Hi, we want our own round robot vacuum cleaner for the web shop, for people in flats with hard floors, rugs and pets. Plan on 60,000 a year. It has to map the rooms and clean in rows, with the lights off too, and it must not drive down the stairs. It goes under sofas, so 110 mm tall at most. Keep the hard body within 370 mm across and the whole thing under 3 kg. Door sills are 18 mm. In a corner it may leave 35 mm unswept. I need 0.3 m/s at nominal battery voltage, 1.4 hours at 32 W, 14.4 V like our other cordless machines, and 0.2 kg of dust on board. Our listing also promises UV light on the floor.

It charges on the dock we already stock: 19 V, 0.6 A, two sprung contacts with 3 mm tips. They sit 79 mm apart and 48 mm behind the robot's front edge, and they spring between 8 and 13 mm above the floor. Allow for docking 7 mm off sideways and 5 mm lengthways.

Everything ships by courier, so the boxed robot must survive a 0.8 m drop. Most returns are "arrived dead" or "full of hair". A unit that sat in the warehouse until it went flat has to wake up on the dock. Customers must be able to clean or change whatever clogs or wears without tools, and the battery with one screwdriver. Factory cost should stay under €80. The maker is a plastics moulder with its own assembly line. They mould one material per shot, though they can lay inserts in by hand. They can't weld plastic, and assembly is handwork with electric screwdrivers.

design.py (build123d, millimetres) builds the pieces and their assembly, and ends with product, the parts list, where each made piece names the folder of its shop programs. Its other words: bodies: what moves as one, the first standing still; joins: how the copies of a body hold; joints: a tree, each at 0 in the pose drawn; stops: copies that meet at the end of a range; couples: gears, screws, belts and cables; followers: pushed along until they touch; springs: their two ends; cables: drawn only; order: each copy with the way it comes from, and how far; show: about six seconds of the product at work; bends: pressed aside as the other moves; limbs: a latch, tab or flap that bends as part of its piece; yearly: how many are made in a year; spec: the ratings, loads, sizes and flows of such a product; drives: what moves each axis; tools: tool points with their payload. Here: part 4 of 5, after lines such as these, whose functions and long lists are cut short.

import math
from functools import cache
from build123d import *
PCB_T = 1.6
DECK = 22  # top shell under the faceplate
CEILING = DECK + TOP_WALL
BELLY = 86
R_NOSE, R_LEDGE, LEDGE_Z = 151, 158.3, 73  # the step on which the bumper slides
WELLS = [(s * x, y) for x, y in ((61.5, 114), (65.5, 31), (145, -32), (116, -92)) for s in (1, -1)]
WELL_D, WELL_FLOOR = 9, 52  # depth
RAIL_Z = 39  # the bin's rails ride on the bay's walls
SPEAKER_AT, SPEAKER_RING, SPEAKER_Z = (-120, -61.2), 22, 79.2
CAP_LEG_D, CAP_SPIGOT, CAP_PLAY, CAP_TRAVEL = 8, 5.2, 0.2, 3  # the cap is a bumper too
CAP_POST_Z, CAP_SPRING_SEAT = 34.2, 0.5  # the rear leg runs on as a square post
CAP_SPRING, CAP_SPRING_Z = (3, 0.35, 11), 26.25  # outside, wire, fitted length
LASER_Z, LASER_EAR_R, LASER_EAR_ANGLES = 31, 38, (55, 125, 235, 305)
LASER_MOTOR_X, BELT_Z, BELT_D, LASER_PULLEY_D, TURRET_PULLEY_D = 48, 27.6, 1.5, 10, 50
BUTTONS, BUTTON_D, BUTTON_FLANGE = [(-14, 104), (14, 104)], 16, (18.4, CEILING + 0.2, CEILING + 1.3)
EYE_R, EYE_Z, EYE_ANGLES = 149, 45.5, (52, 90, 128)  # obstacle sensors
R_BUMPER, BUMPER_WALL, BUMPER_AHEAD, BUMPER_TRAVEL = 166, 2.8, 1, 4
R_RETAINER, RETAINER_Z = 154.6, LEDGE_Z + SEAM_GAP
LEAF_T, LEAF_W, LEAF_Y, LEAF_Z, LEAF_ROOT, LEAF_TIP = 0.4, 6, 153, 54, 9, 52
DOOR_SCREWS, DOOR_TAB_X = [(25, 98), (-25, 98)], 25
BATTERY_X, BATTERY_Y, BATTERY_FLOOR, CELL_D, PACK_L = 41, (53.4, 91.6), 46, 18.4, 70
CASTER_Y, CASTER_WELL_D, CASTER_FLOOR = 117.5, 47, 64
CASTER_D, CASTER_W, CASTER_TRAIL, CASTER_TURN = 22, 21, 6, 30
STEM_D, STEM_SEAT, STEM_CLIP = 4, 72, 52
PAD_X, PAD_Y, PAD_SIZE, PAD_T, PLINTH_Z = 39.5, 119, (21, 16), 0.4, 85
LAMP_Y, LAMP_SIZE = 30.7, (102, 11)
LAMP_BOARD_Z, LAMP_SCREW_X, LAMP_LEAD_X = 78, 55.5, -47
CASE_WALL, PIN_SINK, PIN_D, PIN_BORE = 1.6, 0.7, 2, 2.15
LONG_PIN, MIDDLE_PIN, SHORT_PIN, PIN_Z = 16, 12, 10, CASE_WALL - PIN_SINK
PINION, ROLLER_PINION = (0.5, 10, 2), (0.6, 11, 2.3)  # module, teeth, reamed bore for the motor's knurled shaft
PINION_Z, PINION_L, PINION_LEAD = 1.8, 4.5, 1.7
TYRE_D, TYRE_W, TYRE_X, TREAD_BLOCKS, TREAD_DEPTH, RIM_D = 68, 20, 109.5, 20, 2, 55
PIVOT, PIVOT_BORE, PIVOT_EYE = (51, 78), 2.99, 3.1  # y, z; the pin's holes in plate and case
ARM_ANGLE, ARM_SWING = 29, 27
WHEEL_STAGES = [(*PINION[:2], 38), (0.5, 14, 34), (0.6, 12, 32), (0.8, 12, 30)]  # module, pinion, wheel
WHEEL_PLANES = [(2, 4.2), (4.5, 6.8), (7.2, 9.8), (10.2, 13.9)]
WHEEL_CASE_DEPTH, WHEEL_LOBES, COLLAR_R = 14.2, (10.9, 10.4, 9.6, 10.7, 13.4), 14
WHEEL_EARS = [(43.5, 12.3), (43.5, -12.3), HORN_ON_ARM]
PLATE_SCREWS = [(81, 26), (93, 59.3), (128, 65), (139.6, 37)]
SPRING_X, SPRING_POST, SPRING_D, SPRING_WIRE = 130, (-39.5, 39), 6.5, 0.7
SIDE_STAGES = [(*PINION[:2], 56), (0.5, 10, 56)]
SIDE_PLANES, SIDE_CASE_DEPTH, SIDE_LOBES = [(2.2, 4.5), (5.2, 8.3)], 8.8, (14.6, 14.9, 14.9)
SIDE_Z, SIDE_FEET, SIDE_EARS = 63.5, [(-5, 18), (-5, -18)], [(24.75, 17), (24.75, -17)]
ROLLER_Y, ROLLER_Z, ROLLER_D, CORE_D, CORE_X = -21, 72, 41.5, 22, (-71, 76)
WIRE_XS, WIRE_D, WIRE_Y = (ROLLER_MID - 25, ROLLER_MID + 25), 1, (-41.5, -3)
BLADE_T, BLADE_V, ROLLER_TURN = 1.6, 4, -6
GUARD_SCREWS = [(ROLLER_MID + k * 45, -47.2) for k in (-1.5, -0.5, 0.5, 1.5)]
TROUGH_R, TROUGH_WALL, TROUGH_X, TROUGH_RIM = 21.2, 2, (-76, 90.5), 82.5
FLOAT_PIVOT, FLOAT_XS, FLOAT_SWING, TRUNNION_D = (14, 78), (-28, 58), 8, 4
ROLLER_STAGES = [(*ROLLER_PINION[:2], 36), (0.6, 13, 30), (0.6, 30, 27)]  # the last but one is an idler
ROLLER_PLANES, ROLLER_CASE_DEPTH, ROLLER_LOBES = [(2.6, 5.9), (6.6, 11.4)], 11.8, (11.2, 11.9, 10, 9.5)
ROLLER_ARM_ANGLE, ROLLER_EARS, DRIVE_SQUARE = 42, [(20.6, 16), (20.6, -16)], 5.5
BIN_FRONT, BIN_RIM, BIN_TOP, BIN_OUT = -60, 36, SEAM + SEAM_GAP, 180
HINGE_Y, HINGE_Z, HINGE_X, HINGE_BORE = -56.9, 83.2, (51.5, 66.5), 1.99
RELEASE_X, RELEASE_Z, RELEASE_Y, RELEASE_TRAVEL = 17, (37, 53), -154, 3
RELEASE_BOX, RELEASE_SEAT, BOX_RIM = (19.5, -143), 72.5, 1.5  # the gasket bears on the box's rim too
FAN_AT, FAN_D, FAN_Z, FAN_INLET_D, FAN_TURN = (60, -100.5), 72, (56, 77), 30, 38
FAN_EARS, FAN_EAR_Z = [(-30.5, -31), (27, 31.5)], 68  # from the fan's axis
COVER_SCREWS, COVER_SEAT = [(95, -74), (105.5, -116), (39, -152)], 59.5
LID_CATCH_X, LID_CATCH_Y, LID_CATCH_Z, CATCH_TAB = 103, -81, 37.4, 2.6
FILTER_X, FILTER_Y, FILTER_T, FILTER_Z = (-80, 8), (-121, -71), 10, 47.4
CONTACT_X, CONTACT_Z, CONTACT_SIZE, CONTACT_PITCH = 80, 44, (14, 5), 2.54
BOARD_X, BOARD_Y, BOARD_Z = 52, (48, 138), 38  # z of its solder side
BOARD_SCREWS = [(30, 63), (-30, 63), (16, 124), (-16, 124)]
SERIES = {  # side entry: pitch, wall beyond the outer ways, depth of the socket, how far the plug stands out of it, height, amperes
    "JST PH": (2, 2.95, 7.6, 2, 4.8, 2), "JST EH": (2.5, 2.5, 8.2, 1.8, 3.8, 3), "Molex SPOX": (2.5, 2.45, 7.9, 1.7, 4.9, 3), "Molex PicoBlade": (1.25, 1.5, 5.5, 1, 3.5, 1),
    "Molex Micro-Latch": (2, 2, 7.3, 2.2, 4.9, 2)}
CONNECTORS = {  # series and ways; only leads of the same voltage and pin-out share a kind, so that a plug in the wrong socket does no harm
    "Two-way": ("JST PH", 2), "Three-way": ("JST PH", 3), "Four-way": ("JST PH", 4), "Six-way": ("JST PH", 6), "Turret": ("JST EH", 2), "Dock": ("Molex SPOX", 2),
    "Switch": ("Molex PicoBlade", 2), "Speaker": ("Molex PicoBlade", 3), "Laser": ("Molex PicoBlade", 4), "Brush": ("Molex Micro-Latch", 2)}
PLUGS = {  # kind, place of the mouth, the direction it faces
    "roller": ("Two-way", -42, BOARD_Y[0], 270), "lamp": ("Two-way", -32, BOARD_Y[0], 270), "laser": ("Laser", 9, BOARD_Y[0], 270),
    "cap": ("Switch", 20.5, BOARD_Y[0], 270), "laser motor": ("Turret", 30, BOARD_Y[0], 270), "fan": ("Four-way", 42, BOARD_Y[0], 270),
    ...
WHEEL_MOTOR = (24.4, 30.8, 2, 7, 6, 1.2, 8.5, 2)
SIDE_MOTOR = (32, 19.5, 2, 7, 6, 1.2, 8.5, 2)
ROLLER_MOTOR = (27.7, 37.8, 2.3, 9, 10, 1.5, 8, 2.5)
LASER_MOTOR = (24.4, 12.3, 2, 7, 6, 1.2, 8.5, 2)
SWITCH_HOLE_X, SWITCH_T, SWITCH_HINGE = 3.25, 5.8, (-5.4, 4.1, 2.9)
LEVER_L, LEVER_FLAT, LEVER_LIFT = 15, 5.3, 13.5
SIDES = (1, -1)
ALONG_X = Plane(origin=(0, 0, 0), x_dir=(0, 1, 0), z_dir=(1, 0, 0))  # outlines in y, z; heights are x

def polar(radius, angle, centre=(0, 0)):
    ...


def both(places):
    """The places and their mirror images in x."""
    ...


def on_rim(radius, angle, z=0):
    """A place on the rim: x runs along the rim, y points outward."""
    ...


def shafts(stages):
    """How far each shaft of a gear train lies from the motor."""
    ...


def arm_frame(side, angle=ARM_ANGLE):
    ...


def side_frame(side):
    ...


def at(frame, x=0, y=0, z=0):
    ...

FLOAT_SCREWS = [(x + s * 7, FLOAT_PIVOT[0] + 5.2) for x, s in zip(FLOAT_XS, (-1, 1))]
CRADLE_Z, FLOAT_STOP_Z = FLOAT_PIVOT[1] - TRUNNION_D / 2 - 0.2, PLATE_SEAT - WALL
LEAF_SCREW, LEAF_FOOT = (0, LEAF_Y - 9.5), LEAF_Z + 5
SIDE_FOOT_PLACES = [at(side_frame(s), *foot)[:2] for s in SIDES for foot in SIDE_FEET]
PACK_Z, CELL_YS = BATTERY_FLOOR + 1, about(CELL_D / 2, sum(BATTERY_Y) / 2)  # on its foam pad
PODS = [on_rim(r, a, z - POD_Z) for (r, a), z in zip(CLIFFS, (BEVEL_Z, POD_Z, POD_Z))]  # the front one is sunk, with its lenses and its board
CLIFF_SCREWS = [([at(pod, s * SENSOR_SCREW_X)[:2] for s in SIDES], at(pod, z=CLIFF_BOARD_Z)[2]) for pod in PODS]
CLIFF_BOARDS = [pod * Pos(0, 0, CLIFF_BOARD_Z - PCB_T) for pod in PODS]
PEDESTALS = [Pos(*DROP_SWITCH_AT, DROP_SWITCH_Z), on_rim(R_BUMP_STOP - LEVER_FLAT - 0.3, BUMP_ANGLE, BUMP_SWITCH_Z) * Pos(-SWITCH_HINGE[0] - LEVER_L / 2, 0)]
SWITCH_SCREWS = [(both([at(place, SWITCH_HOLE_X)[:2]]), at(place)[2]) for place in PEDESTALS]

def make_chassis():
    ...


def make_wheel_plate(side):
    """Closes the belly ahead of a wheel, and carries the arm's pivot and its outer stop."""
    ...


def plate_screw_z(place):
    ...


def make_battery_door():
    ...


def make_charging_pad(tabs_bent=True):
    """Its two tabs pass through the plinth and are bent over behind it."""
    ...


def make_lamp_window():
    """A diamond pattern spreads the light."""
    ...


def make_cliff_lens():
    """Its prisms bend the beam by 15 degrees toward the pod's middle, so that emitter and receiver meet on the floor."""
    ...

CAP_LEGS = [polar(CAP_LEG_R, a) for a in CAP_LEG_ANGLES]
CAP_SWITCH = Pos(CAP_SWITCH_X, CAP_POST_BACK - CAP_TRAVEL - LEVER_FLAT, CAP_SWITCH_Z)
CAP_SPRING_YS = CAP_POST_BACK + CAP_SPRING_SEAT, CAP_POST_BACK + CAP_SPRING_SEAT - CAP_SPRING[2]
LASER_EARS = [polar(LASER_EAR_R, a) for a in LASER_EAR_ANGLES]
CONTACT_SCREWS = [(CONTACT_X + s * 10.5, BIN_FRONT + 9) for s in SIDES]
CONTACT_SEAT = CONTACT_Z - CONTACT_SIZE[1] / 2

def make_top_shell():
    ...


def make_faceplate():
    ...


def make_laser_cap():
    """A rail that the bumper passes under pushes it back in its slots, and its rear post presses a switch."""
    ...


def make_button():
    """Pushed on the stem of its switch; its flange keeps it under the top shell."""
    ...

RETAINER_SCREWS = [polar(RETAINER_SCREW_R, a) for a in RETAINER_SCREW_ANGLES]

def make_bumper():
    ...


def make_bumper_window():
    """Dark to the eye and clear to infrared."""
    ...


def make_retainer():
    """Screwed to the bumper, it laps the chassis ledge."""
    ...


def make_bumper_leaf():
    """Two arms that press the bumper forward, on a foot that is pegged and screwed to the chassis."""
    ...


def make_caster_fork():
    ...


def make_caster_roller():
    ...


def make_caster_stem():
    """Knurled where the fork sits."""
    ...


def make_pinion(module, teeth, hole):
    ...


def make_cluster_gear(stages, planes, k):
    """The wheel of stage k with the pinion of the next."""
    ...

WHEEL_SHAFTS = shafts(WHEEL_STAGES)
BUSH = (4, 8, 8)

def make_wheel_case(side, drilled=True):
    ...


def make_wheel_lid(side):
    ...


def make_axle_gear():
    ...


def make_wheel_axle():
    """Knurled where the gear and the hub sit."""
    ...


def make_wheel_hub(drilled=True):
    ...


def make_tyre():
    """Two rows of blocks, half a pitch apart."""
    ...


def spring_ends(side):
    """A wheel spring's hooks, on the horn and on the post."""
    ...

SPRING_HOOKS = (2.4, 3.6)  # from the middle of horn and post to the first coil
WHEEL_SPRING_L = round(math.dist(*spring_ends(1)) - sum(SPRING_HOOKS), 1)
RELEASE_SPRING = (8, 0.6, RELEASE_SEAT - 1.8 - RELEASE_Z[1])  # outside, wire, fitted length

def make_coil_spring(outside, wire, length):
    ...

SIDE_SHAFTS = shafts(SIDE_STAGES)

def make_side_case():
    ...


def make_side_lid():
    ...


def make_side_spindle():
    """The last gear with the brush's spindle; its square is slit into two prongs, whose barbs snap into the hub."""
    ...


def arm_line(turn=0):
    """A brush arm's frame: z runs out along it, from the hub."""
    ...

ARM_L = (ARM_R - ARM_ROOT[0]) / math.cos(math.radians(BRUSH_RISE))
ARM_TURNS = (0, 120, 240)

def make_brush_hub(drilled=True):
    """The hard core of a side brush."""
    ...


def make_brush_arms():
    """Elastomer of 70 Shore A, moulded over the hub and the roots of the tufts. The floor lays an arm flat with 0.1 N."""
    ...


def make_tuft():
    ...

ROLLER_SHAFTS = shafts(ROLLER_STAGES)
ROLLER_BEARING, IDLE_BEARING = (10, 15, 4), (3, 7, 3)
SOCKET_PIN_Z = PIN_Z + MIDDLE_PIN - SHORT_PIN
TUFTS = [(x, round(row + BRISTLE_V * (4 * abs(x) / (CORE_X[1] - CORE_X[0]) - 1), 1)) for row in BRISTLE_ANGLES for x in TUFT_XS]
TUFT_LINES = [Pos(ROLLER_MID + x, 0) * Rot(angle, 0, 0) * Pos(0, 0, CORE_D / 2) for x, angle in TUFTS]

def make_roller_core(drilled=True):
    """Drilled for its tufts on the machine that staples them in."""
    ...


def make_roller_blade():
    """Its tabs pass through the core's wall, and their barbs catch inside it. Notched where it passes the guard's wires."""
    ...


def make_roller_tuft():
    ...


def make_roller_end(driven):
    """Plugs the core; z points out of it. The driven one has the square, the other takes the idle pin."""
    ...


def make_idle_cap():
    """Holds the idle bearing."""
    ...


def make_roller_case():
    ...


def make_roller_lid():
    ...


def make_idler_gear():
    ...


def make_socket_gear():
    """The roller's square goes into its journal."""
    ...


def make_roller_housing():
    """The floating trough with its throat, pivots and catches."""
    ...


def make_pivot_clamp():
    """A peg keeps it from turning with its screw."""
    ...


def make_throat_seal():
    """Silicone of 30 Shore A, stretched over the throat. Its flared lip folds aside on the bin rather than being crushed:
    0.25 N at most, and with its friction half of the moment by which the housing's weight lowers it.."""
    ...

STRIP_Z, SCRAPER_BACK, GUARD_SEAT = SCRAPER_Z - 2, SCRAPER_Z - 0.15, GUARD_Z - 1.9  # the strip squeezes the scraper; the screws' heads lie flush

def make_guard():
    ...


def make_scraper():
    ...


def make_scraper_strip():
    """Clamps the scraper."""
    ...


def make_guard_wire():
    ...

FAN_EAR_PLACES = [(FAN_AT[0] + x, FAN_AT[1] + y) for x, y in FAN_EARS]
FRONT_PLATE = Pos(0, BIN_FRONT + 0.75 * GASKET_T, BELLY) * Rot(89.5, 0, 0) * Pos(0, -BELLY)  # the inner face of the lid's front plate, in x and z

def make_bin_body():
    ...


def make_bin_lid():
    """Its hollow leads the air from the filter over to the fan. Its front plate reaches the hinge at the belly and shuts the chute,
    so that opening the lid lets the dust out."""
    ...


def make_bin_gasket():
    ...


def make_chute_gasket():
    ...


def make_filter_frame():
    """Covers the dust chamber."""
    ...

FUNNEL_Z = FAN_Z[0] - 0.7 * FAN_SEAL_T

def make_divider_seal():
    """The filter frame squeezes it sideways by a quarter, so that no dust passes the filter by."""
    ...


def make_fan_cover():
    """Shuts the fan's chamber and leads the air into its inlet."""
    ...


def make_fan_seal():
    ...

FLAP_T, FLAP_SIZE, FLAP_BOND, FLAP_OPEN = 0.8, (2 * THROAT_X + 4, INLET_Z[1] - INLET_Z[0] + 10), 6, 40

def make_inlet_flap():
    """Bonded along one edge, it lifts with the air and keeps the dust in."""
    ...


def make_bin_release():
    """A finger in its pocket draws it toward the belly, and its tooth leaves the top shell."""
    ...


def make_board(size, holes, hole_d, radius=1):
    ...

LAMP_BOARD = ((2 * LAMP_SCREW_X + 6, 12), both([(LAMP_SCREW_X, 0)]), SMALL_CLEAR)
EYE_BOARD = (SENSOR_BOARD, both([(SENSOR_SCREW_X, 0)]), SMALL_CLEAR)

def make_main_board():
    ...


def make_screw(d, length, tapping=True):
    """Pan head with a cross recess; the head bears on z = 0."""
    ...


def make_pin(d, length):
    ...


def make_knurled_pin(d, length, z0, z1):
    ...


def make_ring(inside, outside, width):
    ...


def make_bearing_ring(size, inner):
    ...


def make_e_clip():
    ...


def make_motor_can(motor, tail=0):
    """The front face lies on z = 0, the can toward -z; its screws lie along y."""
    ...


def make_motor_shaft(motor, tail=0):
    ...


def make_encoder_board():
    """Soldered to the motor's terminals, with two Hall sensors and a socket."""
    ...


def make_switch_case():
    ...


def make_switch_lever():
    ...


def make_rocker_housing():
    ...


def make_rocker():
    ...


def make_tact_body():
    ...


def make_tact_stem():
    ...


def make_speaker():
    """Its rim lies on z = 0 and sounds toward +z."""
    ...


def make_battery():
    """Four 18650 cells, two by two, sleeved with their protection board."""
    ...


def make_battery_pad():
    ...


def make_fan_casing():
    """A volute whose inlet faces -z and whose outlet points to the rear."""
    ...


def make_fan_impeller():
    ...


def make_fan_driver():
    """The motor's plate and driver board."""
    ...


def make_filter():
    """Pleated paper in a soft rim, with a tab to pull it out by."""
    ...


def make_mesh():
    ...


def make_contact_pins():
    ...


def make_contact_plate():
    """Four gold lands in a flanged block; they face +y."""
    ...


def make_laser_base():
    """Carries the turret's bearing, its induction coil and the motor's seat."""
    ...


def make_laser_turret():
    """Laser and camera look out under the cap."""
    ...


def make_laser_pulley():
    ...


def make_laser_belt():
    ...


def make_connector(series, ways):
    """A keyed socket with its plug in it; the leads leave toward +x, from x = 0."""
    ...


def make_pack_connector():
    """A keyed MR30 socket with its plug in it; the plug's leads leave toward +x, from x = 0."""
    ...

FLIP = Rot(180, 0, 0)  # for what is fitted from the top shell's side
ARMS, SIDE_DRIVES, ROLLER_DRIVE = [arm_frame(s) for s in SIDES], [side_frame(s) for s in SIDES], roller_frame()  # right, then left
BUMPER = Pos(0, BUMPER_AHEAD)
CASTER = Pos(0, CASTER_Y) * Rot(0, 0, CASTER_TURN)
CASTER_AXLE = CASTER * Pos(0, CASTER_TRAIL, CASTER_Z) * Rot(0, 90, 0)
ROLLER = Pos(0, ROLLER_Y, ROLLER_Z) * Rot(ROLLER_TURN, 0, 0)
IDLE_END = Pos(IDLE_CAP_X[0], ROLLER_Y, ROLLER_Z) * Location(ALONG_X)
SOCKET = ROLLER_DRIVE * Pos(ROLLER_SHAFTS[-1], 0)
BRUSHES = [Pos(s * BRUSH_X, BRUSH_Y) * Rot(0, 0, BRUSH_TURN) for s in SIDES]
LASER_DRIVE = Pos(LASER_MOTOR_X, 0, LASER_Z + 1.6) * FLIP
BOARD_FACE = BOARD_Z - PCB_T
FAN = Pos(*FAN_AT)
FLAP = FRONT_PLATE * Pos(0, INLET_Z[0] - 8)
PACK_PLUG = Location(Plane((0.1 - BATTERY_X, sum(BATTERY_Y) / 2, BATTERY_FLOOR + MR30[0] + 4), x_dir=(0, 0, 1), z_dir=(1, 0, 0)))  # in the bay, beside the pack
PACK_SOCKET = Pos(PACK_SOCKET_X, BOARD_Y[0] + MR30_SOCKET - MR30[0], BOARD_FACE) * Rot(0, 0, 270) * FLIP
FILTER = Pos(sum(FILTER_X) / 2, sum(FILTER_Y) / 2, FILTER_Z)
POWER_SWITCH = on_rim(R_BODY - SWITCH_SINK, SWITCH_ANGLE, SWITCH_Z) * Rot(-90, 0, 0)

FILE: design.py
LEVER_SWITCHES = [Pos(s * at(place)[0], *at(place, z=-SWITCH_T / 2)[1:]) * Rot(0, 0, s * place.orientation.Z) * Rot(0, 90 - s * 90, 0) * Pos(0, 0, -SWITCH_T / 2)
                  for place in PEDESTALS for s in SIDES] + [CAP_SWITCH]
CAP_WASHERS = [Pos(*leg, z) for leg, z in zip(CAP_LEGS, (CEILING + CAP_PLAY, CEILING + CAP_PLAY, CAP_POST_Z))]


def mirrored_y(side, places):
    return [(x, -side * y) for x, y in places]


def from_belly(places, z):
    return [Pos(x, y, z) for x, y in places]


def from_top(places, z):
    return [Pos(x, y, z) * FLIP for x, y in places]


def motor_screws(frame, motor):
    return [frame * Pos(0, s * motor[6], CASE_WALL) for s in SIDES]


def spring_place(side):
    horn, post = (Vector(p) for p in spring_ends(side))
    way = (post - horn).normalized()
    return Location(Plane(horn + way * SPRING_HOOKS[0], x_dir=(1, 0, 0), z_dir=way))


def connector_place(name):
    _, x, y, facing = PLUGS[name]
    return Pos(x, y, BOARD_FACE) * Rot(0, 0, facing) * FLIP


HANDS = {"right": 1, "left": -1}
# each kind of fastener, by what it holds
FASTENERS = {
    "Shell screw": {"shell": from_belly(WELLS, WELL_FLOOR)},
    "Screw": {
        "door": from_belly(DOOR_SCREWS, BELLY - 2.4), "board": from_top(BOARD_SCREWS, BOARD_FACE), "clamps": from_top(FLOAT_SCREWS, CRADLE_Z - 2),
        "leaf": from_top([LEAF_SCREW], LEAF_FOOT - LEAF_T), "posts": from_top(both([(SPRING_X, SPRING_POST[0])]), SPRING_POST[1] - 1.5),
        "laser": from_belly(LASER_EARS, LASER_Z + 2), "cap": [place * Pos(0, 0, 0.5) for place in CAP_WASHERS], "fan": from_top(FAN_EAR_PLACES, FAN_EAR_Z - 2),
        "cover": from_top(COVER_SCREWS, COVER_SEAT - 1.8), "release": from_belly([(0, RELEASE_Y)], RELEASE_SEAT + 0.5)},
    "Plate screw": {hand: [Pos(s * x, y, plate_screw_z((x, y))) for x, y in PLATE_SCREWS] for hand, s in HANDS.items()},
    "Foot screw": {"feet": from_top(SIDE_FOOT_PLACES, SIDE_Z)},
    "Small screw": {
        **{f"{hand} arm": [arm_frame(s) * Pos(x, y, WHEEL_CASE_DEPTH + CASE_WALL) for x, y in mirrored_y(s, WHEEL_EARS)] for hand, s in HANDS.items()},
        **{f"{hand} side": [side_frame(s) * Pos(x, y, SIDE_CASE_DEPTH + CASE_WALL) for x, y in SIDE_EARS] for hand, s in HANDS.items()},
        "roller lid": [ROLLER_DRIVE * p for p in from_belly(ROLLER_EARS, ROLLER_CASE_DEPTH + CASE_WALL)],
        "roller case": [ROLLER_DRIVE * p for p in from_top(ROLLER_EARS, -TROUGH_WALL)], "guard": from_belly(GUARD_SCREWS, GUARD_SEAT),
        "lamp": from_top(both([(LAMP_SCREW_X, LAMP_Y)]), LAMP_BOARD_Z - PCB_T), "cliffs": [place for places, z in CLIFF_SCREWS for place in from_top(places, z - PCB_T)],
        "contacts": from_belly(CONTACT_SCREWS, CONTACT_SEAT + 2), "retainer": [BUMPER * p for p in from_belly(RETAINER_SCREWS, RETAINER_Z + 1.5)]},
    "Switch screw": {"switches": [place for places, z in SWITCH_SCREWS for place in from_top(places, z - SWITCH_T)], "cap": [CAP_SWITCH * Pos(SWITCH_HOLE_X, 0, SWITCH_T)]},
    "Motor screw": {
        **{f"{hand} arm": motor_screws(arm_frame(s), WHEEL_MOTOR) for hand, s in HANDS.items()},
        **{f"{hand} side": motor_screws(side_frame(s), SIDE_MOTOR) for hand, s in HANDS.items()}, "laser": motor_screws(LASER_DRIVE, LASER_MOTOR)},
    "Roller motor screw": {"roller": motor_screws(ROLLER_DRIVE, ROLLER_MOTOR)},
    "Washer": {"posts": from_top(both([(SPRING_X, SPRING_POST[0])]), SPRING_POST[1] - 1), "release": from_belly([(0, RELEASE_Y)], RELEASE_SEAT), "cap": CAP_WASHERS},
    "Long gear pin": {
        **{f"{hand} arm": [arm_frame(s) * Pos(x, 0, PIN_Z) for x in WHEEL_SHAFTS[1:4]] for hand, s in HANDS.items()},
        **{f"{hand} side": [side_frame(s) * Pos(SIDE_SHAFTS[2], 0, PIN_Z)] for hand, s in HANDS.items()}},
    "Gear pin": {"roller": [ROLLER_DRIVE * Pos(x, 0, PIN_Z) for x in ROLLER_SHAFTS[1:3]]},
    "Hinge pin": {"hinge": [Pos(s * (HINGE_X[1] - 7.5), HINGE_Y, HINGE_Z) * Rot(0, s * 90, 0) for s in SIDES]},
    "Short gear pin": {**{f"{hand} side": [side_frame(s) * Pos(SIDE_SHAFTS[1], 0, PIN_Z)] for hand, s in HANDS.items()}, "socket": [SOCKET * Pos(0, 0, SOCKET_PIN_Z)]},
}


def every(kind):
    return [place for places in FASTENERS[kind].values() for place in places]


def named(kind, *uses):
    """The copies of a fastener that serve these uses."""
    served = [use for use, places in FASTENERS[kind].items() for _ in places]
    return [f"{kind}-{k}" for k, use in enumerate(served, 1) if use in uses]


def plugs_of(kind):
    return [name for name, plug in PLUGS.items() if plug[0] == kind]


if __name__ == "__main__":
    charging_pad, cliff_lens, sensor_board, button = make_charging_pad(), make_cliff_lens(), make_board(*EYE_BOARD), make_button()
    pinion, wheel_gears = make_pinion(*PINION), [make_cluster_gear(WHEEL_STAGES, WHEEL_PLANES, k) for k in range(3)]
    axle_gear, wheel_axle, wheel_hub, tyre = make_axle_gear(), make_wheel_axle(), make_wheel_hub(), make_tyre()
    wheel_motor, wheel_shaft, encoder_board = make_motor_can(WHEEL_MOTOR, 5), make_motor_shaft(WHEEL_MOTOR, 5), make_encoder_board()
    encoder_magnet, bush, pivot_pin = make_ring(2, 11, 2), make_ring(*BUSH), make_knurled_pin(3, 28, 0.5, 3.7)
    wheel_spring = make_coil_spring(SPRING_D, SPRING_WIRE, WHEEL_SPRING_L)
    side_case, side_lid, side_gear, side_spindle = make_side_case(), make_side_lid(), make_cluster_gear(SIDE_STAGES, SIDE_PLANES, 0), make_side_spindle()
    side_motor, side_shaft, brush_hub, brush_arms, tuft = make_motor_can(SIDE_MOTOR), make_motor_shaft(SIDE_MOTOR), make_brush_hub(), make_brush_arms(), make_tuft()
    roller_blade, roller_tuft, guard_wire, pivot_clamp = make_roller_blade(), make_roller_tuft(), make_guard_wire(), make_pivot_clamp()
    switch_case, switch_lever, tact_body, tact_stem = make_switch_case(), make_switch_lever(), make_tact_body(), make_tact_stem()
    connectors, pack_connector = {kind: make_connector(*size) for kind, size in CONNECTORS.items()}, make_pack_connector()
    shell_screw, screw, plate_screw, foot_screw, small_screw = (make_screw(*size) for size in ((2.9, 9.5), (2.6, 8), (2.6, 10), (2.6, 16), (2.2, 6.5)))
    motor_screw, roller_motor_screw, washer = make_screw(2, 4, False), make_screw(2.5, 4, False), make_ring(3.2, 7, 0.5)
    long_pin, gear_pin, short_pin = (make_pin(PIN_D, length) for length in (LONG_PIN, MIDDLE_PIN, SHORT_PIN))
    hinge_pin, switch_screw = make_knurled_pin(PIN_D, 12, 8, 11.6), make_screw(2, 10)
    assembly = Compound(children=[
        Location() * make_chassis(),  # Chassis-1
        Location() * make_top_shell(),  # Top shell-1
        Location() * make_faceplate(),  # Faceplate-1
        Location() * make_laser_cap(),  # Laser cap-1
        Pos(0, CAP_SPRING_YS[0], CAP_SPRING_Z) * Rot(90, 0, 0) * make_coil_spring(*CAP_SPRING),  # Cap spring-1
        Location() * make_battery_door(),  # Battery door-1
        Pos(0, sum(BATTERY_Y) / 2, PACK_Z) * make_battery(),  # Battery-1
        PACK_PLUG * pack_connector,  # Battery connector-1
        PACK_SOCKET * pack_connector,  # Battery socket-1
        Pos(0, sum(BATTERY_Y) / 2, BATTERY_FLOOR) * make_battery_pad(),  # Battery pad-1
        *[Pos(s * PAD_X, PAD_Y, PLINTH_Z) * charging_pad for s in SIDES],  # Charging pad
        Pos(0, LAMP_Y) * make_lamp_window(),  # Lamp window-1
        Pos(0, LAMP_Y, LAMP_BOARD_Z - PCB_T) * make_board(*LAMP_BOARD),  # Lamp board-1
        *[pod * Rot(0, 0, turn) * cliff_lens for pod in PODS for turn in (0, 180)],  # Cliff lens
        *[place * sensor_board for place in CLIFF_BOARDS],  # Sensor board
        *[on_rim(EYE_R - PCB_T / 2, a, EYE_Z) * Rot(-90, 0, 0) * sensor_board for a in EYE_ANGLES],  # Sensor board
        Pos(0, sum(BOARD_Y) / 2, BOARD_Z) * Rot(0, 180, 0) * make_main_board(),  # Main board-1
        *[connector_place(name) * connectors["Two-way"] for name in plugs_of("Two-way")],  # Two-way connector
        *[connector_place(name) * connectors["Three-way"] for name in plugs_of("Three-way")],  # Three-way connector
        *[connector_place(name) * connectors["Four-way"] for name in plugs_of("Four-way")],  # Four-way connector
        *[connector_place(name) * connectors["Six-way"] for name in plugs_of("Six-way")],  # Six-way connector
        *[connector_place(name) * connectors["Turret"] for name in plugs_of("Turret")],  # Turret connector
        *[connector_place(name) * connectors["Dock"] for name in plugs_of("Dock")],  # Dock connector
        *[connector_place(name) * connectors["Switch"] for name in plugs_of("Switch")],  # Switch connector
        *[connector_place(name) * connectors["Speaker"] for name in plugs_of("Speaker")],  # Speaker connector
        *[connector_place(name) * connectors["Laser"] for name in plugs_of("Laser")],  # Laser connector
        *[connector_place(name) * connectors["Brush"] for name in plugs_of("Brush")],  # Brush connector
        *[place * tact_body for place in from_top(BUTTONS, BOARD_FACE)],  # Key switch
        *[place * tact_stem for place in from_top(BUTTONS, BOARD_FACE)],  # Key stem
        *[Pos(*place) * button for place in BUTTONS],  # Button
        *[place * switch_case for place in LEVER_SWITCHES],  # Lever switch
        *[place * switch_lever for place in LEVER_SWITCHES],  # Switch lever
        POWER_SWITCH * make_rocker_housing(),  # Power switch-1
        POWER_SWITCH * make_rocker(),  # Power rocker-1
        Pos(*SPEAKER_AT, SPEAKER_Z) * make_speaker(),  # Speaker-1
        Pos(CONTACT_X, CONTACT_SCREWS[0][1], CONTACT_SEAT) * make_contact_pins(),  # Contact pins-1
        Location() * make_laser_base(),  # Laser base-1
        Location() * make_laser_turret(),  # Laser turret-1
        LASER_DRIVE * make_motor_can(LASER_MOTOR),  # Laser motor-1
        LASER_DRIVE * make_motor_shaft(LASER_MOTOR),  # Laser motor shaft-1
        Pos(LASER_MOTOR_X, 0) * make_laser_pulley(),  # Laser pulley-1
        Pos(0, 0, BELT_Z) * make_laser_belt(),  # Laser belt-1
        BUMPER * make_bumper(),  # Bumper-1
        BUMPER * make_bumper_window(),  # Bumper window-1
        BUMPER * make_retainer(),  # Bumper retainer-1
        Location() * make_bumper_leaf(),  # Bumper leaf-1
        CASTER * make_caster_fork(),  # Caster fork-1
        CASTER * make_caster_stem(),  # Caster stem-1
        Pos(0, CASTER_Y, STEM_CLIP - 0.62) * Rot(0, 0, 90) * make_e_clip(),  # Stem clip-1
        CASTER_AXLE * make_caster_roller(),  # Caster roller-1
        CASTER_AXLE * Pos(0, 0, -14) * make_knurled_pin(PIN_D, 28, 25.2, 27.7),  # Caster axle-1
        Location() * make_wheel_plate(1),  # Right wheel plate-1
        Location() * make_wheel_plate(-1),  # Left wheel plate-1
        ARMS[0] * make_wheel_case(1),  # Right wheel case-1
        ARMS[1] * make_wheel_case(-1),  # Left wheel case-1
        ARMS[0] * make_wheel_lid(1),  # Right wheel lid-1
        ARMS[1] * make_wheel_lid(-1),  # Left wheel lid-1
        *[Pos(s * (TYRE_X - 14), *PIVOT) * Rot(0, s * 90, 0) * pivot_pin for s in SIDES],  # Pivot pin
        *[arm * wheel_motor for arm in ARMS],  # Wheel motor
        *[arm * wheel_shaft for arm in ARMS],  # Wheel motor shaft
        *[arm * encoder_board for arm in ARMS],  # Encoder board
        *[arm * Pos(0, 0, -WHEEL_MOTOR[1] - 4.8) * encoder_magnet for arm in ARMS],  # Encoder magnet
        *[frame * Pos(0, 0, PINION_Z) * pinion for frame in ARMS + SIDE_DRIVES],  # Pinion
        *[arm * Pos(WHEEL_SHAFTS[1], 0) * wheel_gears[0] for arm in ARMS],  # First wheel gear
        *[arm * Pos(WHEEL_SHAFTS[2], 0) * wheel_gears[1] for arm in ARMS],  # Second wheel gear
        *[arm * Pos(WHEEL_SHAFTS[3], 0) * wheel_gears[2] for arm in ARMS],  # Third wheel gear
        *[arm * Pos(WHEEL_SHAFTS[4], 0) * axle_gear for arm in ARMS],  # Axle gear
        *[arm * Pos(WHEEL_SHAFTS[4], 0) * wheel_axle for arm in ARMS],  # Wheel axle
        *[arm * Pos(WHEEL_SHAFTS[4], 0, -BUSH[2]) * bush for arm in ARMS],  # Axle bush
        *[arm * Pos(WHEEL_SHAFTS[4], 0) * wheel_hub for arm in ARMS],  # Wheel hub
        *[arm * Pos(WHEEL_SHAFTS[4], 0) * tyre for arm in ARMS],  # Tyre
        *[spring_place(s) * wheel_spring for s in SIDES],  # Wheel spring
        *[frame * side_case for frame in SIDE_DRIVES],  # Side case
        *[frame * side_lid for frame in SIDE_DRIVES],  # Side lid
        *[frame * side_motor for frame in SIDE_DRIVES],  # Side motor
        *[frame * side_shaft for frame in SIDE_DRIVES],  # Side motor shaft
        *[frame * Pos(SIDE_SHAFTS[1], 0) * side_gear for frame in SIDE_DRIVES],  # Side gear
        *[brush * Pos(0, 0, SIDE_Z) * side_spindle for brush in BRUSHES],  # Side spindle
        *[brush * brush_hub for brush in BRUSHES],  # Brush hub
        *[brush * brush_arms for brush in BRUSHES],  # Brush arms
        *[brush * arm_line(turn) * Pos(0, 0, ARM_L) * tuft for brush in BRUSHES for turn in ARM_TURNS],  # Brush tuft
        Location() * make_roller_housing(),  # Roller housing-1
        *[Pos(x, y, CRADLE_Z) * pivot_clamp for x, y in FLOAT_SCREWS],  # Pivot clamp
        Location() * make_throat_seal(),  # Throat seal-1
        ROLLER_DRIVE * make_roller_case(),  # Roller case-1
        ROLLER_DRIVE * make_roller_lid(),  # Roller lid-1
        ROLLER_DRIVE * make_motor_can(ROLLER_MOTOR),  # Roller motor-1
        ROLLER_DRIVE * make_motor_shaft(ROLLER_MOTOR),  # Roller motor shaft-1
        ROLLER_DRIVE * Pos(0, 0, PINION_Z + 0.4) * make_pinion(*ROLLER_PINION),  # Roller pinion-1
        ROLLER_DRIVE * Pos(ROLLER_SHAFTS[1], 0) * make_cluster_gear(ROLLER_STAGES, ROLLER_PLANES, 0),  # Roller gear-1
        ROLLER_DRIVE * Pos(ROLLER_SHAFTS[2], 0) * make_idler_gear(),  # Idler gear-1
        SOCKET * make_socket_gear(),  # Socket gear-1
        SOCKET * Pos(0, 0, -ROLLER_BEARING[2]) * make_bearing_ring(ROLLER_BEARING, True),  # Socket bearing inner ring-1
        SOCKET * Pos(0, 0, -ROLLER_BEARING[2]) * make_bearing_ring(ROLLER_BEARING, False),  # Socket bearing outer ring-1
        ROLLER * make_roller_core(),  # Roller core-1
        *[ROLLER * Rot(turn, 0, 0) * roller_blade for turn in (0, 180)],  # Roller blade
        *[ROLLER * line * roller_tuft for line in TUFT_LINES],  # Roller tuft
        ROLLER * Location(Plane((CORE_X[0], 0, 0), x_dir=(0, 1, 0), z_dir=(-1, 0, 0))) * make_roller_end(True),  # Roller drive end-1
        ROLLER * Pos(CORE_X[1], 0) * Location(ALONG_X) * make_roller_end(False),  # Roller idle end-1
        IDLE_END * Pos(0, 0, -8.5) * make_knurled_pin(IDLE_BEARING[0], 12, 0.5, 6),  # Idle pin-1
        IDLE_END * make_bearing_ring(IDLE_BEARING, True),  # Idle bearing inner ring-1
        IDLE_END * make_bearing_ring(IDLE_BEARING, False),  # Idle bearing outer ring-1
        IDLE_END * make_idle_cap(),  # Idle cap-1
        Location() * make_guard(),  # Roller guard-1
        *[Pos(x, 0) * guard_wire for x in WIRE_XS],  # Guard wire
        Location() * make_scraper(),  # Scraper-1
        Location() * make_scraper_strip(),  # Scraper strip-1
        Location() * make_bin_body(),  # Bin body-1
        Location() * make_bin_lid(),  # Bin lid-1
        Location() * make_bin_gasket(),  # Bin gasket-1
        FRONT_PLATE * make_chute_gasket(),  # Chute gasket-1
        Location() * make_bin_release(),  # Bin release-1
        Pos(0, RELEASE_Y, RELEASE_Z[1]) * make_coil_spring(*RELEASE_SPRING),  # Release spring-1
        FLAP * make_inlet_flap(),  # Inlet flap-1
        Location() * make_filter_frame(),  # Filter frame-1
        FILTER * FLIP * make_mesh(),  # Prefilter mesh-1
        FILTER * Pos(0, 0, -FILTER_T - 1.4) * make_filter(),  # HEPA filter-1
        Location() * make_fan_cover(),  # Fan cover-1
        FAN * Pos(0, 0, FUNNEL_Z) * make_fan_seal(),  # Fan seal-1
        Location() * make_divider_seal(),  # Divider seal-1
        FAN * make_fan_casing(),  # Fan casing-1
        FAN * make_fan_impeller(),  # Fan impeller-1
        FAN * make_fan_driver(),  # Fan driver-1
        Pos(CONTACT_X, BIN_FRONT, CONTACT_Z) * make_contact_plate(),  # Contact plate-1
        *[place * shell_screw for place in every("Shell screw")],  # Shell screw
        *[place * screw for place in every("Screw")],  # Screw
        *[place * plate_screw for place in every("Plate screw")],  # Plate screw
        *[place * foot_screw for place in every("Foot screw")],  # Foot screw
        *[place * small_screw for place in every("Small screw")],  # Small screw
        *[place * motor_screw for place in every("Motor screw")],  # Motor screw
        *[place * roller_motor_screw for place in every("Roller motor screw")],  # Roller motor screw
        *[place * washer for place in every("Washer")],  # Washer
        *[place * long_pin for place in every("Long gear pin")],  # Long gear pin
        *[place * gear_pin for place in every("Gear pin")],  # Gear pin
        *[place * short_pin for place in every("Short gear pin")],  # Short gear pin
        *[place * hinge_pin for place in every("Hinge pin")],  # Hinge pin
        *[place * switch_screw for place in every("Switch screw")],  # Switch screw
    ])


# ======== The product
X, Y, Z = [1, 0, 0], [0, 1, 0], [0, 0, 1]
BELLY_SIDE, TOP_SIDE = Z, [0, 0, -1]
BLACK, GLOSS, ORANGE, SMOKED, WHITE = "#2b2b2d plastic", "black plastic", "#f2a41e plastic", "#56545c clear plastic", "white plastic"


def copies(piece, count):
    return [f"{piece}-{k}" for k in range(1, count + 1)]


def made(material, finish, *names, **more):
    return {name: {"folder": name.lower().replace(" ", "_"), "material": material, "finish": finish, **more} for name in names}


def bought(what, material, finish, grams, **more):
    return {"bought": what, "material": material, "finish": finish, "grams": grams, **more}


def motor_threads(motor):
    return [{"male": False, "d": motor[7], "pitch": 0.4 if motor[7] == 2 else 0.45, "from": [0, s * motor[6], 0], "to": [0, s * motor[6], -3.2]} for s in SIDES]

WHEEL_MOTOR_NAME = "brushed DC motor 370, 12 V, 5600 rpm, 10 mN m stalled, knurled shaft, with Hall encoder"
SIDE_MOTOR_NAME = "brushed DC motor 500, 12 V, 5600 rpm, 6 mN m stalled, knurled shaft"
ROLLER_MOTOR_NAME = "carbon-brush DC motor RS-385, 12 V, 9500 rpm, 50 mN m stalled, knurled shaft 2.3 x 9"
LASER_MOTOR_NAME = "brushed DC motor RF-300, 5 V, 4000 rpm, 3 mN m stalled, knurled shaft 2 x 7"
FAN_NAME = "brushless fan motor with impeller and volute, 72 mm, 14.4 V 18 W, 2500 Pa, with driver"
LASER_NAME = "360 degree laser range finder, 5 V, class 1"
LEVER_NAME = "lever microswitch 12.8 x 5.8, lever 15, changeover, 3 A, solder pins"
ROCKER_NAME = "rectangular rocker switch 15 x 10.5, cut-out 13.5 x 8.5, 1-pole, 3 A"
KEY_NAME = "tactile switch 6 x 6 x 13, surface mount, 1.6 N"

pieces = {
    **made("ABS", BLACK, "Chassis", "Top shell", "Battery door", "Bumper", "Bumper retainer", "Right wheel plate", "Left wheel plate", "Roller housing", "Pivot clamp",
           "Roller case", "Roller lid", "Side case", "Scraper strip", "Filter frame", "Fan cover", "Idle cap"),
    **made("ABS", GLOSS, "Faceplate", "Laser cap", "Right wheel case", "Left wheel case", "Right wheel lid", "Left wheel lid", "Wheel hub"),
    **made("ABS", ORANGE, "Roller guard", "Bin release"),
    **made("ABS", "#e8491f plastic", "Roller core"),
    **made("ABS", "light grey plastic", "Button"),
    **made("PC", SMOKED, "Bin body", "Bin lid"),
    **made("PC", "#1c1418 clear plastic", "Cliff lens", "Bumper window"),
    **made("acrylic", "#c4c6c8 clear plastic", "Lamp window"),
    **made("acetal (POM)", WHITE, "First wheel gear", "Second wheel gear", "Third wheel gear", "Axle gear", "Side gear", "Side spindle", "Roller gear", "Idler gear",
           "Socket gear", "Laser pulley"),
    **made("acetal (POM)", BLACK, "Caster fork", "Caster roller", "Roller drive end", "Roller idle end"),
    **made("PA6", WHITE, "Brush hub"),
    **made("TPE", "white rubber", "Brush arms"),
    **made("PA6", BLACK, "Side lid"),
    **made("rubber NR", "black rubber", "Tyre"),
    **made("rubber EPDM", "#303032 rubber", "Scraper", "Inlet flap"),
    **made("rubber EPDM", "#e8491f rubber", "Roller blade"),
    **made("silicone", "black rubber", "Throat seal"),
    **made("foam", "dark grey foam", "Bin gasket", "Chute gasket", "Fan seal", "Divider seal", "Battery pad"),
    **made("brass C360", "brass", "Pinion", "Roller pinion"),
    **made("brass C260", "nickel", "Charging pad", set=True),
    **made("cold-heading steel C10C", "zinc steel", "Caster stem"),
    **made("cold-heading steel C10C", "blackened steel", "Wheel axle"),
    **made("stainless steel 304", "stainless steel", "Guard wire"),
    **made("stainless spring steel 301", "stainless steel", "Bumper leaf", flexible=True),
    **made("spring steel", "steel", "Wheel spring", "Release spring", "Cap spring"),
    **made("FR4", "green", "Main board", "Sensor board"),
    **made("FR4", "white", "Lamp board"),
    "Battery": bought("lithium-ion pack 4S1P 18650, 14.4 V 3200 mAh, with protection board and thermistor", "sleeved cells", "blue plastic", 200),
    "Battery connector": bought("AMASS MR30 wire-to-wire socket with plug, 3 poles, 15 A", "pa66", "yellow plastic", 2.4),
    "Battery socket": bought("AMASS MR30PW right-angle board socket with plug, 3 poles, 15 A", "pa66", "yellow plastic", 2.8),
    "Wheel motor": bought(WHEEL_MOTOR_NAME, "steel", "zinc steel", 52, threads=motor_threads(WHEEL_MOTOR)),
    "Wheel motor shaft": bought(WHEEL_MOTOR_NAME, "steel", "steel", 1.1),
    "Encoder board": bought(WHEEL_MOTOR_NAME, "FR4", "green", 1.5),
    "Encoder magnet": bought(WHEEL_MOTOR_NAME, "ferrite", "black", 0.8),
    "Side motor": bought(SIDE_MOTOR_NAME, "steel", "zinc steel", 45, threads=motor_threads(SIDE_MOTOR)),
    "Side motor shaft": bought(SIDE_MOTOR_NAME, "steel", "steel", 0.3),
    "Roller motor": bought(ROLLER_MOTOR_NAME, "steel", "zinc steel", 75, threads=motor_threads(ROLLER_MOTOR)),
    "Roller motor shaft": bought(ROLLER_MOTOR_NAME, "steel", "steel", 0.5),
    "Laser motor": bought(LASER_MOTOR_NAME, "steel", "zinc steel", 21.6, threads=motor_threads(LASER_MOTOR)),
    "Laser motor shaft": bought(LASER_MOTOR_NAME, "steel", "steel", 0.24),
    "Laser base": bought(LASER_NAME, "PC", GLOSS, 70),
    "Laser turret": bought(LASER_NAME, "PC", GLOSS, 70),
    "Laser belt": bought("round drive belt 1.5 mm, endless, 190 long", "polyurethane", "black rubber", 0.4, flexible=True),
    "Fan casing": bought(FAN_NAME, "PBT", "#3a3a3e plastic", 75),
    "Fan impeller": bought(FAN_NAME, "PBT", GLOSS, 18),
    "Fan driver": bought(FAN_NAME, "steel", "zinc steel", 17),
    "HEPA filter": bought("pleated HEPA filter 90 x 52 x 11 with pull tab", "filter paper", "white", 12),
    "Prefilter mesh": bought("nylon filter mesh 87 x 49", "nylon mesh", "white", 0.5),
    "Brush tuft": bought("bundle of nylon bristles, 55 long", "nylon bristle", "#9a9a98 plastic", 0.4, flexible=True),
    "Roller tuft": bought("bundle of nylon bristles, 25 long, folded round a wire staple", "nylon bristle", GLOSS, 0.04, flexible=True),
    "Axle bush": bought("sintered bronze bush 4 x 8 x 8", "sintered bronze SINT-A50, oil-soaked", "bronze", 2),
    "Socket bearing inner ring": bought("ball bearing 6700ZZ, 10 x 15 x 4", "steel", "steel", 0.7),
    "Socket bearing outer ring": bought("ball bearing 6700ZZ, 10 x 15 x 4", "steel", "steel", 1.2),
    "Idle bearing inner ring": {"bought": "BEARING 683"},
    "Idle bearing outer ring": {"bought": "BEARING 683"},
    "Lever switch": bought(LEVER_NAME, "pbt", GLOSS, 0.5),
    "Switch lever": bought(LEVER_NAME, "stainless steel 301", "stainless steel", 0.1),
    "Power switch": bought(ROCKER_NAME, "pa66", GLOSS, 1.4),
    "Power rocker": bought(ROCKER_NAME, "pa66", GLOSS, 0.5),
    "Key switch": bought(KEY_NAME, "pa6", GLOSS, 0.25),
    "Key stem": bought(KEY_NAME, "pom", "grey plastic", 0.12),
    "Speaker": bought("film-cone loudspeaker 28 mm, 8 ohm, 1 W", "zinc steel", "zinc steel", 5.5),
    "Contact pins": bought("spring-pin connector, 4 pins, 2.54 pitch, 2 A", "pa66", GLOSS, 1.5),
    "Contact plate": bought("target connector, 4 gold lands, 2.54 pitch, 2 A", "pa66", GLOSS, 0.8),
    **{f"{kind} connector": bought(f"{series} side-entry socket with plug, {ways} ways, {SERIES[series][-1]} A", "pa66", WHITE, round(0.06 * ways * SERIES[series][0], 2))
       for kind, (series, ways) in CONNECTORS.items()},
    "Shell screw": {"bought": "TAPPING 2.9x9.5"}, "Screw": {"bought": "TAPPING 2.6x8"}, "Plate screw": {"bought": "TAPPING 2.6x10"},
    "Foot screw": {"bought": "TAPPING 2.6x16"}, "Small screw": {"bought": "TAPPING 2.2x6.5"}, "Switch screw": {"bought": "TAPPING 2x10"},
    "Motor screw": {"bought": "ISO7045 M2x4"}, "Roller motor screw": {"bought": "ISO7045 M2.5x4"},  # both are set with thread lock
    "Washer": {"bought": "ISO7089 M3"}, "Stem clip": {"bought": "DIN6799 3.2"},
    **{name: {"bought": f"ISO2338 {PIN_D}x{length}"} for name, length in (("Long gear pin", LONG_PIN), ("Gear pin", MIDDLE_PIN), ("Short gear pin", SHORT_PIN))},
    **{name: bought(f"grooved pin {size}, knurled at one end, steel", "mild steel", "zinc steel", grams)
       for name, size, grams in (("Hinge pin", "2 x 12", 0.3), ("Caster axle", "2 x 28", 0.7), ("Pivot pin", "3 x 28", 1.55), ("Idle pin", "3 x 12", 0.65))},
}

bodies, joints, joins, couples, drives, stops, followers, springs = {"frame": ["Chassis-1"]}, [], [], [], [], [], [], []


def joint(name, kind, on, members, place, axis, **more):
    """A body, and the joint of the same name that moves it."""
    bodies[name] = members
    joints.append({"name": name, "type": kind, "on": on, "moves": name, "at": list(place), "axis": list(axis), **more})


def gear_train(on, frame, axis, stages, shaft_bodies, meshes):
    """Hinges for the shafts from the motor to the output, each following the next; meshes names the two gears of each stage."""
    for (name, members), x in zip(shaft_bodies.items(), shafts(stages)):
        joint(name, "hinge", on, members, at(frame, x, 0, 6), axis)
    names = list(shaft_bodies)
    for k, (_, small, large) in reversed(list(enumerate(stages))):
        couples.append({"follows": names[k], "drive": names[k + 1], "ratio": -large / small, "between": meshes[k:k + 2]})


def join(how, base, *others):
    joins.extend([other, base, how] for other in others)


def put(*names, way=BELLY_SIDE, travel=30, **more):
    return {"put": list(names), "from": list(way), "travel": travel, **more}


def group(name, first, *steps):
    return {"group": name, "steps": [{"put": first if isinstance(first, list) else [first]}, *steps]}


def back(way):
    return [-v for v in way]


# ---- Bumper and caster
# The bumper floats: a knock from ahead moves it 4 mm back and presses both switches flat; one from a flank moves it 2.5 mm aside and back along its V seats,
# which gives the near switch its whole 3.4 mm and the far one 0.8 mm. The joint is the move straight back
joint("bumper", "slide", "frame", ["Bumper-1", "Bumper window-1", "Bumper retainer-1", *named("Small screw", "retainer")], (0, R_NOSE, LEDGE_Z), Y, range=[-BUMPER_TRAVEL, 0])
stops += [{"joint": "bumper", "at": end, "between": [piece, "Chassis-1"]} for end, piece in ((-BUMPER_TRAVEL, "Bumper-1"), (0, "Bumper retainer-1"))]
joint("caster swivel", "hinge", "frame", ["Caster fork-1", "Caster stem-1", "Stem clip-1", "Caster axle-1"], (0, CASTER_Y, CASTER_FLOOR - 5), Z, holds_by="load")
joint("caster roller", "hinge", "caster swivel", ["Caster roller-1"], at(CASTER_AXLE), (*polar(1, CASTER_TURN), 0))
join("glue", "Bumper-1", "Bumper window-1")
join("press", "Caster fork-1", "Caster stem-1", "Caster axle-1")

# ---- Wheels and side brushes
# The centre of mass lies 15 mm ahead of the axle, and 6 mm with a full bin. The wheels are ramped at 0.5 m/s2, half of what then lifts the caster.
modules = []
for n, (hand, s) in enumerate(HANDS.items(), 1):
    arm, side, out = f"{hand} arm", f"{hand} side", [s, 0, 0]
    plate, case, lid = (f"{hand.title()} wheel {piece}-1" for piece in ("plate", "case", "lid"))
    motor = [f"{piece}-{n}" for piece in ("Wheel motor", "Wheel motor shaft", "Encoder board", "Encoder magnet")]
    gears = [f"{piece}-{n}" for piece in ("Pinion", "First wheel gear", "Second wheel gear", "Third wheel gear", "Axle gear")]
    axle, hub = f"Wheel axle-{n}", f"Wheel hub-{n}"
    joint(arm, "hinge", "frame", [case, lid, motor[0], motor[2], f"Axle bush-{n}", *(c for kind in ("Long gear pin", "Small screw", "Motor screw") for c in named(kind, arm))],
          (s * TYRE_X, *PIVOT), X, range=[0, ARM_SWING])
    stops += [{"joint": arm, "at": 0, "between": [case, plate]}, {"joint": arm, "at": ARM_SWING, "between": [case, "Top shell-1"]}]
    springs.append({"copy": f"Wheel spring-{n}", "from": [arm, list(at(spring_place(s)))], "to": ["frame", list(at(spring_place(s), z=WHEEL_SPRING_L))]})
    gear_train(arm, arm_frame(s), X, WHEEL_STAGES, {f"{hand} wheel rotor": [motor[1], motor[3], gears[0]], **{f"{hand} wheel gear {k}": [gears[k]] for k in (1, 2, 3)},
                                                    f"{hand} wheel": [axle, gears[4], hub, f"Tyre-{n}"]}, gears)
    drives.append({"joint": f"{hand} wheel", "by": motor[:2], "rated": 0.1, "peak": 0.45, "speed": 510})
    join("press", case, f"Axle bush-{n}", *named("Long gear pin", arm))
    join("press", plate, f"Pivot pin-{n}")
    join("press", motor[1], gears[0])
    join("press", axle, gears[4], hub)
    join("press", hub, f"Tyre-{n}")  # stretched over the keyed rim
    modules += [
        group(f"{hand} axle", axle, put(gears[4], way=out, travel=10)),
        group(f"{hand} hub", hub, put(f"Tyre-{n}", way=out)),
        group(f"{hand} wheel module", case, put(f"Axle bush-{n}", way=back(out)), put(*named("Long gear pin", arm), way=out),
              put(*motor, way=back(out), travel=50), put(*named("Motor screw", arm), way=out), *(put(gear, way=out) for gear in gears[:4]),
              put(f"@{hand} axle", way=out, travel=45), put(lid, way=out), put(*named("Small screw", arm), way=out), put(f"@{hand} hub", way=back(out)),
              put(plate), put(f"Pivot pin-{n}", way=back(out), travel=50))]

    motor, gears = [f"Side motor-{n}", f"Side motor shaft-{n}"], [f"Pinion-{n + 2}", f"Side gear-{n}", f"Side spindle-{n}"]
    tufts, pins = copies("Brush tuft", 6)[3 * n - 3:3 * n], named("Short gear pin", side) + named("Long gear pin", side)
    gear_train("frame", side_frame(s), Z, SIDE_STAGES, {f"{hand} brush rotor": [motor[1], gears[0]], f"{hand} brush gear": [gears[1]],
                                                        f"{hand} brush": [gears[2], f"Brush hub-{n}", f"Brush arms-{n}", *tufts]}, gears)
    drives.append({"joint": f"{hand} brush", "by": motor, "rated": 0.025, "peak": 0.12, "speed": 1000})
    join("press", f"Side case-{n}", *pins)
    join("press", motor[1], gears[0])
    join("snap", gears[2], f"Brush hub-{n}")
    for insert in (f"Brush hub-{n}", *tufts):
        join("overmould", insert, f"Brush arms-{n}")
    modules += [
        group(f"{hand} side drive", f"Side case-{n}", put(*pins), put(*motor, way=TOP_SIDE), put(*named("Motor screw", side)), *(put(gear) for gear in gears),
              put(f"Side lid-{n}"), put(*named("Small screw", side))),
        group(f"{hand} side brush", f"Brush hub-{n}", put(f"Brush arms-{n}"),
              *(put(tuft, way=Plane(BRUSHES[n - 1] * arm_line(120 * k)).z_dir, travel=12) for k, tuft in enumerate(tufts)))]

# ---- Floating roller
LEFT = back(X)
guard = ["Roller guard-1", "Scraper-1", "Scraper strip-1", *copies("Guard wire", 2), *named("Small screw", "guard")]
roller_tufts = copies("Roller tuft", len(TUFTS))
roller_gears = ["Roller pinion-1", "Roller gear-1", "Idler gear-1", "Socket gear-1"]
socket_bearing, idle_bearing = ([f"{which} bearing {ring} ring-1" for ring in ("inner", "outer")] for which in ("Socket", "Idle"))
joint("roller float", "hinge", "frame",
      ["Roller housing-1", "Throat seal-1", "Roller case-1", "Roller lid-1", "Roller motor-1", "Idle cap-1", socket_bearing[1], idle_bearing[1], *guard,
       *named("Gear pin", "roller"), *named("Short gear pin", "socket"), *named("Small screw", "roller lid", "roller case"), *named("Roller motor screw", "roller")],
      (FLOAT_XS[0], *FLOAT_PIVOT), LEFT, range=[0, FLOAT_SWING], holds_by="load")
stops += [{"joint": "roller float", "at": 0, "between": ["Roller housing-1", "Top shell-1"]}, {"joint": "roller float", "at": FLOAT_SWING, "between": ["Roller housing-1", "Chassis-1"]}]
gear_train("roller float", ROLLER_DRIVE, X, ROLLER_STAGES, {
    "roller rotor": ["Roller motor shaft-1", roller_gears[0]], "roller gear": roller_gears[1:2], "roller idler": roller_gears[2:3],
    "roller": ["Socket gear-1", socket_bearing[0], "Roller core-1", "Roller drive end-1", "Roller idle end-1", "Idle pin-1", idle_bearing[0],
               *copies("Roller blade", 2), *roller_tufts]}, roller_gears)
drives.append({"joint": "roller", "by": ["Roller motor-1", "Roller motor shaft-1"], "rated": 0.04, "peak": 0.13, "speed": 7500})
join("press", "Roller case-1", socket_bearing[1], *named("Gear pin", "roller"))
join("press", "Roller lid-1", *named("Short gear pin", "socket"))
join("press", "Roller motor shaft-1", "Roller pinion-1")
join("press", "Socket gear-1", socket_bearing[0])
join("press", "Roller core-1", "Roller drive end-1", "Roller idle end-1")
join("snap", "Roller core-1", *copies("Roller blade", 2))
join("press", "Roller core-1", *roller_tufts)
join("press", "Idle pin-1", "Roller idle end-1", idle_bearing[0])
join("press", "Idle cap-1", idle_bearing[1])
join("glue", "Roller guard-1", *copies("Guard wire", 2))
join("press", "Roller housing-1", "Throat seal-1")
join("snap", "Roller housing-1", "Roller guard-1")
radial = lambda angle: (0, *polar(1, 90 + ROLLER_TURN + angle))
modules += [
    group("roller lid", "Roller lid-1", put(*named("Short gear pin", "socket"), way=X)),
    group("roller drive", "Roller case-1", put(*socket_bearing, way=X), put(*named("Gear pin", "roller"), way=LEFT),
          put("Roller motor-1", "Roller motor shaft-1", way=X), put(*named("Roller motor screw", "roller"), way=LEFT), *(put(gear, way=LEFT) for gear in roller_gears),
          put("@roller lid", way=LEFT), put(*named("Small screw", "roller lid"), way=LEFT)),
    group("cleaning head", "Roller housing-1", put("@roller drive", way=LEFT, travel=60), put(*named("Small screw", "roller case"), way=X), put("Throat seal-1", way=back(Y))),
    group("idle bearing", "Idle cap-1", put(*idle_bearing, way=LEFT)),
    group("roller", "Roller core-1", *(put(f"Roller blade-{k}", way=radial(a)) for k, a in enumerate((0, 180), 1)),
          *(put(*(tuft for tuft, (_, a) in zip(roller_tufts, TUFTS) if a == angle), way=radial(angle), travel=15) for angle in sorted({a for _, a in TUFTS})),
          put("Roller drive end-1", way=LEFT), put("Roller idle end-1", way=X), put("Idle pin-1", way=X), put("@idle bearing", way=X)),
    group("guard", "Roller guard-1", put(*copies("Guard wire", 2)), put("Scraper-1", way=TOP_SIDE), put("Scraper strip-1", way=TOP_SIDE), put(*named("Small screw", "guard")))]

# ---- Bin
fan = ["Fan casing-1", "Fan driver-1", "Fan impeller-1"]
joint("bin", "slide", "frame", ["Bin body-1", "Filter frame-1", "Prefilter mesh-1", "HEPA filter-1", "Fan cover-1", "Fan seal-1", "Divider seal-1", *fan[:2],
                                "Contact plate-1", *named("Screw", "fan", "cover"), *named("Hinge pin", "hinge")],
      (0, BIN_FRONT - 20, RAIL_Z), back(Y), range=[0, BIN_OUT], comes_out=True, after={"bin release": RELEASE_TRAVEL}, holds_by=["Bin release-1", "Top shell-1"])
joint("bin release", "slide", "bin", ["Bin release-1", *named("Screw", "release"), *named("Washer", "release")], (0, RELEASE_Y, RELEASE_Z[1]), Z, range=[0, RELEASE_TRAVEL])
limbs = [{"name": f"{hand} lid catch", "of": "Bin lid-1", "at": [s * (LID_CATCH_X + 0.6), LID_CATCH_Y, BIN_TOP + 2.1], "axis": [0, s, 0], "range": [0, 6],
          "box": [[s * (LID_CATCH_X + 2) - 2.4, LID_CATCH_Y - 5, BIN_TOP + 2.1], [s * (LID_CATCH_X + 2) + 2.4, LID_CATCH_Y + 5, RAIL_Z]]} for hand, s in HANDS.items()]
# The lid is opened with the bin in the hand
joint("bin lid", "hinge", "bin", ["Bin lid-1", "Bin gasket-1", "Chute gasket-1", "Inlet flap-1"], (0, HINGE_Y, HINGE_Z), X, range=[0, 90],
      holds_by=["Bin lid-1", "Bin body-1"], lifted=True, after={"bin release": RELEASE_TRAVEL, "bin": BIN_OUT, **{limb["name"]: 6 for limb in limbs}})
limbs.append({"name": "inlet flap", "of": "Inlet flap-1", "at": at(FLAP, 0, FLAP_BOND, FLAP_T / 2), "axis": X, "range": [0, FLAP_OPEN],
              "box": [[-FLAP_SIZE[0], FLAP_BOND, -1], [FLAP_SIZE[0], FLAP_SIZE[1] + 1, FLAP_T + 1]]})
joint("fan", "hinge", "bin", fan[2:], (*FAN_AT, FAN_Z[1] - 5), Z)
stops += [{"joint": "bin", "at": 0, "between": ["Bin body-1", "Chassis-1"]}, {"joint": "bin release", "at": RELEASE_TRAVEL, "between": ["Bin release-1", "Bin body-1"]},
          {"joint": "bin release", "at": 0, "between": [*named("Washer", "release"), "Bin body-1"]}]
springs.append({"copy": "Release spring-1", "from": ["bin release", [0, RELEASE_Y, RELEASE_Z[1]]], "to": ["bin", [0, RELEASE_Y, RELEASE_Z[1] + RELEASE_SPRING[2]]]})
drives.append({"joint": "fan", "by": [fan[0], fan[2]], "rated": 0.008, "peak": 0.015, "speed": 90000})
join("press", "Bin body-1", *named("Hinge pin", "hinge"))
join("press", "Filter frame-1", "Bin body-1", "HEPA filter-1")
join("glue", "Bin body-1", "Contact plate-1")
join("glue", "Bin lid-1", "Bin gasket-1", "Chute gasket-1", "Inlet flap-1")
join("glue", "Fan cover-1", "Fan seal-1", "Divider seal-1")
modules += [
    group("fan cover", "Fan cover-1", put("Fan seal-1"), put("Divider seal-1")),
    group("bin lid", "Bin lid-1", put("Bin gasket-1", travel=60), put("Chute gasket-1", way=back(Y), travel=120), put("Inlet flap-1", way=back(Y), travel=120)),
    group("bin", "Bin body-1", put("Contact plate-1", way=back(Y), travel=8, path=[[0, -6, 0], [0, 0, -20]]),
          put(*fan, way=TOP_SIDE, travel=60), put(*named("Screw", "fan"), way=TOP_SIDE, travel=50), put("@fan cover", way=TOP_SIDE),
          put(*named("Screw", "cover"), way=TOP_SIDE), put("Release spring-1", way=TOP_SIDE, travel=50), put("Bin release-1", way=TOP_SIDE, travel=50),
          put(*named("Washer", "release")), put(*named("Screw", "release")), put("Filter frame-1", way=TOP_SIDE), put("Prefilter mesh-1", way=TOP_SIDE),
          put("HEPA filter-1", way=TOP_SIDE), put("@bin lid", way=TOP_SIDE, travel=70),
          *(put(pin, way=(s, 0, 0), travel=50) for pin, s in zip(named("Hinge pin", "hinge"), SIDES)))]

# ---- Laser, switches and boards
joint("laser", "hinge", "frame", ["Laser turret-1"], (0, 0, LASER_Z + 3), Z)
joint("laser rotor", "hinge", "frame", ["Laser motor shaft-1", "Laser pulley-1"], at(LASER_DRIVE), Z)
couples.append({"follows": "laser rotor", "drive": "laser", "between": ["Laser pulley-1", "Laser turret-1"], "belt": "Laser belt-1"})
drives.append({"joint": "laser", "by": ["Laser motor-1", "Laser motor shaft-1"], "rated": 0.0025, "peak": 0.009, "speed": 1800})
join("press", "Laser motor shaft-1", "Laser pulley-1")
joint("laser cap", "slide", "frame", ["Laser cap-1", *named("Screw", "cap"), *named("Washer", "cap")], (0, 0, DECK), Y, range=[-CAP_TRAVEL, 0])
stops += [{"joint": "laser cap", "at": end, "between": ["Laser cap-1", "Top shell-1"]} for end in (-CAP_TRAVEL, 0)]
springs.append({"copy": "Cap spring-1", "from": ["laser cap", [0, CAP_SPRING_YS[0], CAP_SPRING_Z]], "to": ["frame", [0, CAP_SPRING_YS[1], CAP_SPRING_Z]]})
pushers = {"right drop": "Right wheel lid-1", "left drop": "Left wheel lid-1", "right bump": "Bumper-1", "left bump": "Bumper-1", "cap": "Laser cap-1"}
for n, (name, pusher) in enumerate(pushers.items(), 1):
    joint(f"{name} switch", "hinge", "frame", [f"Switch lever-{n}"], at(LEVER_SWITCHES[n - 1], *SWITCH_HINGE), -Plane(LEVER_SWITCHES[n - 1]).z_dir, range=[0, LEVER_LIFT])
    followers.append({"joint": f"{name} switch", "between": [f"Switch lever-{n}", pusher], "toward": -1})
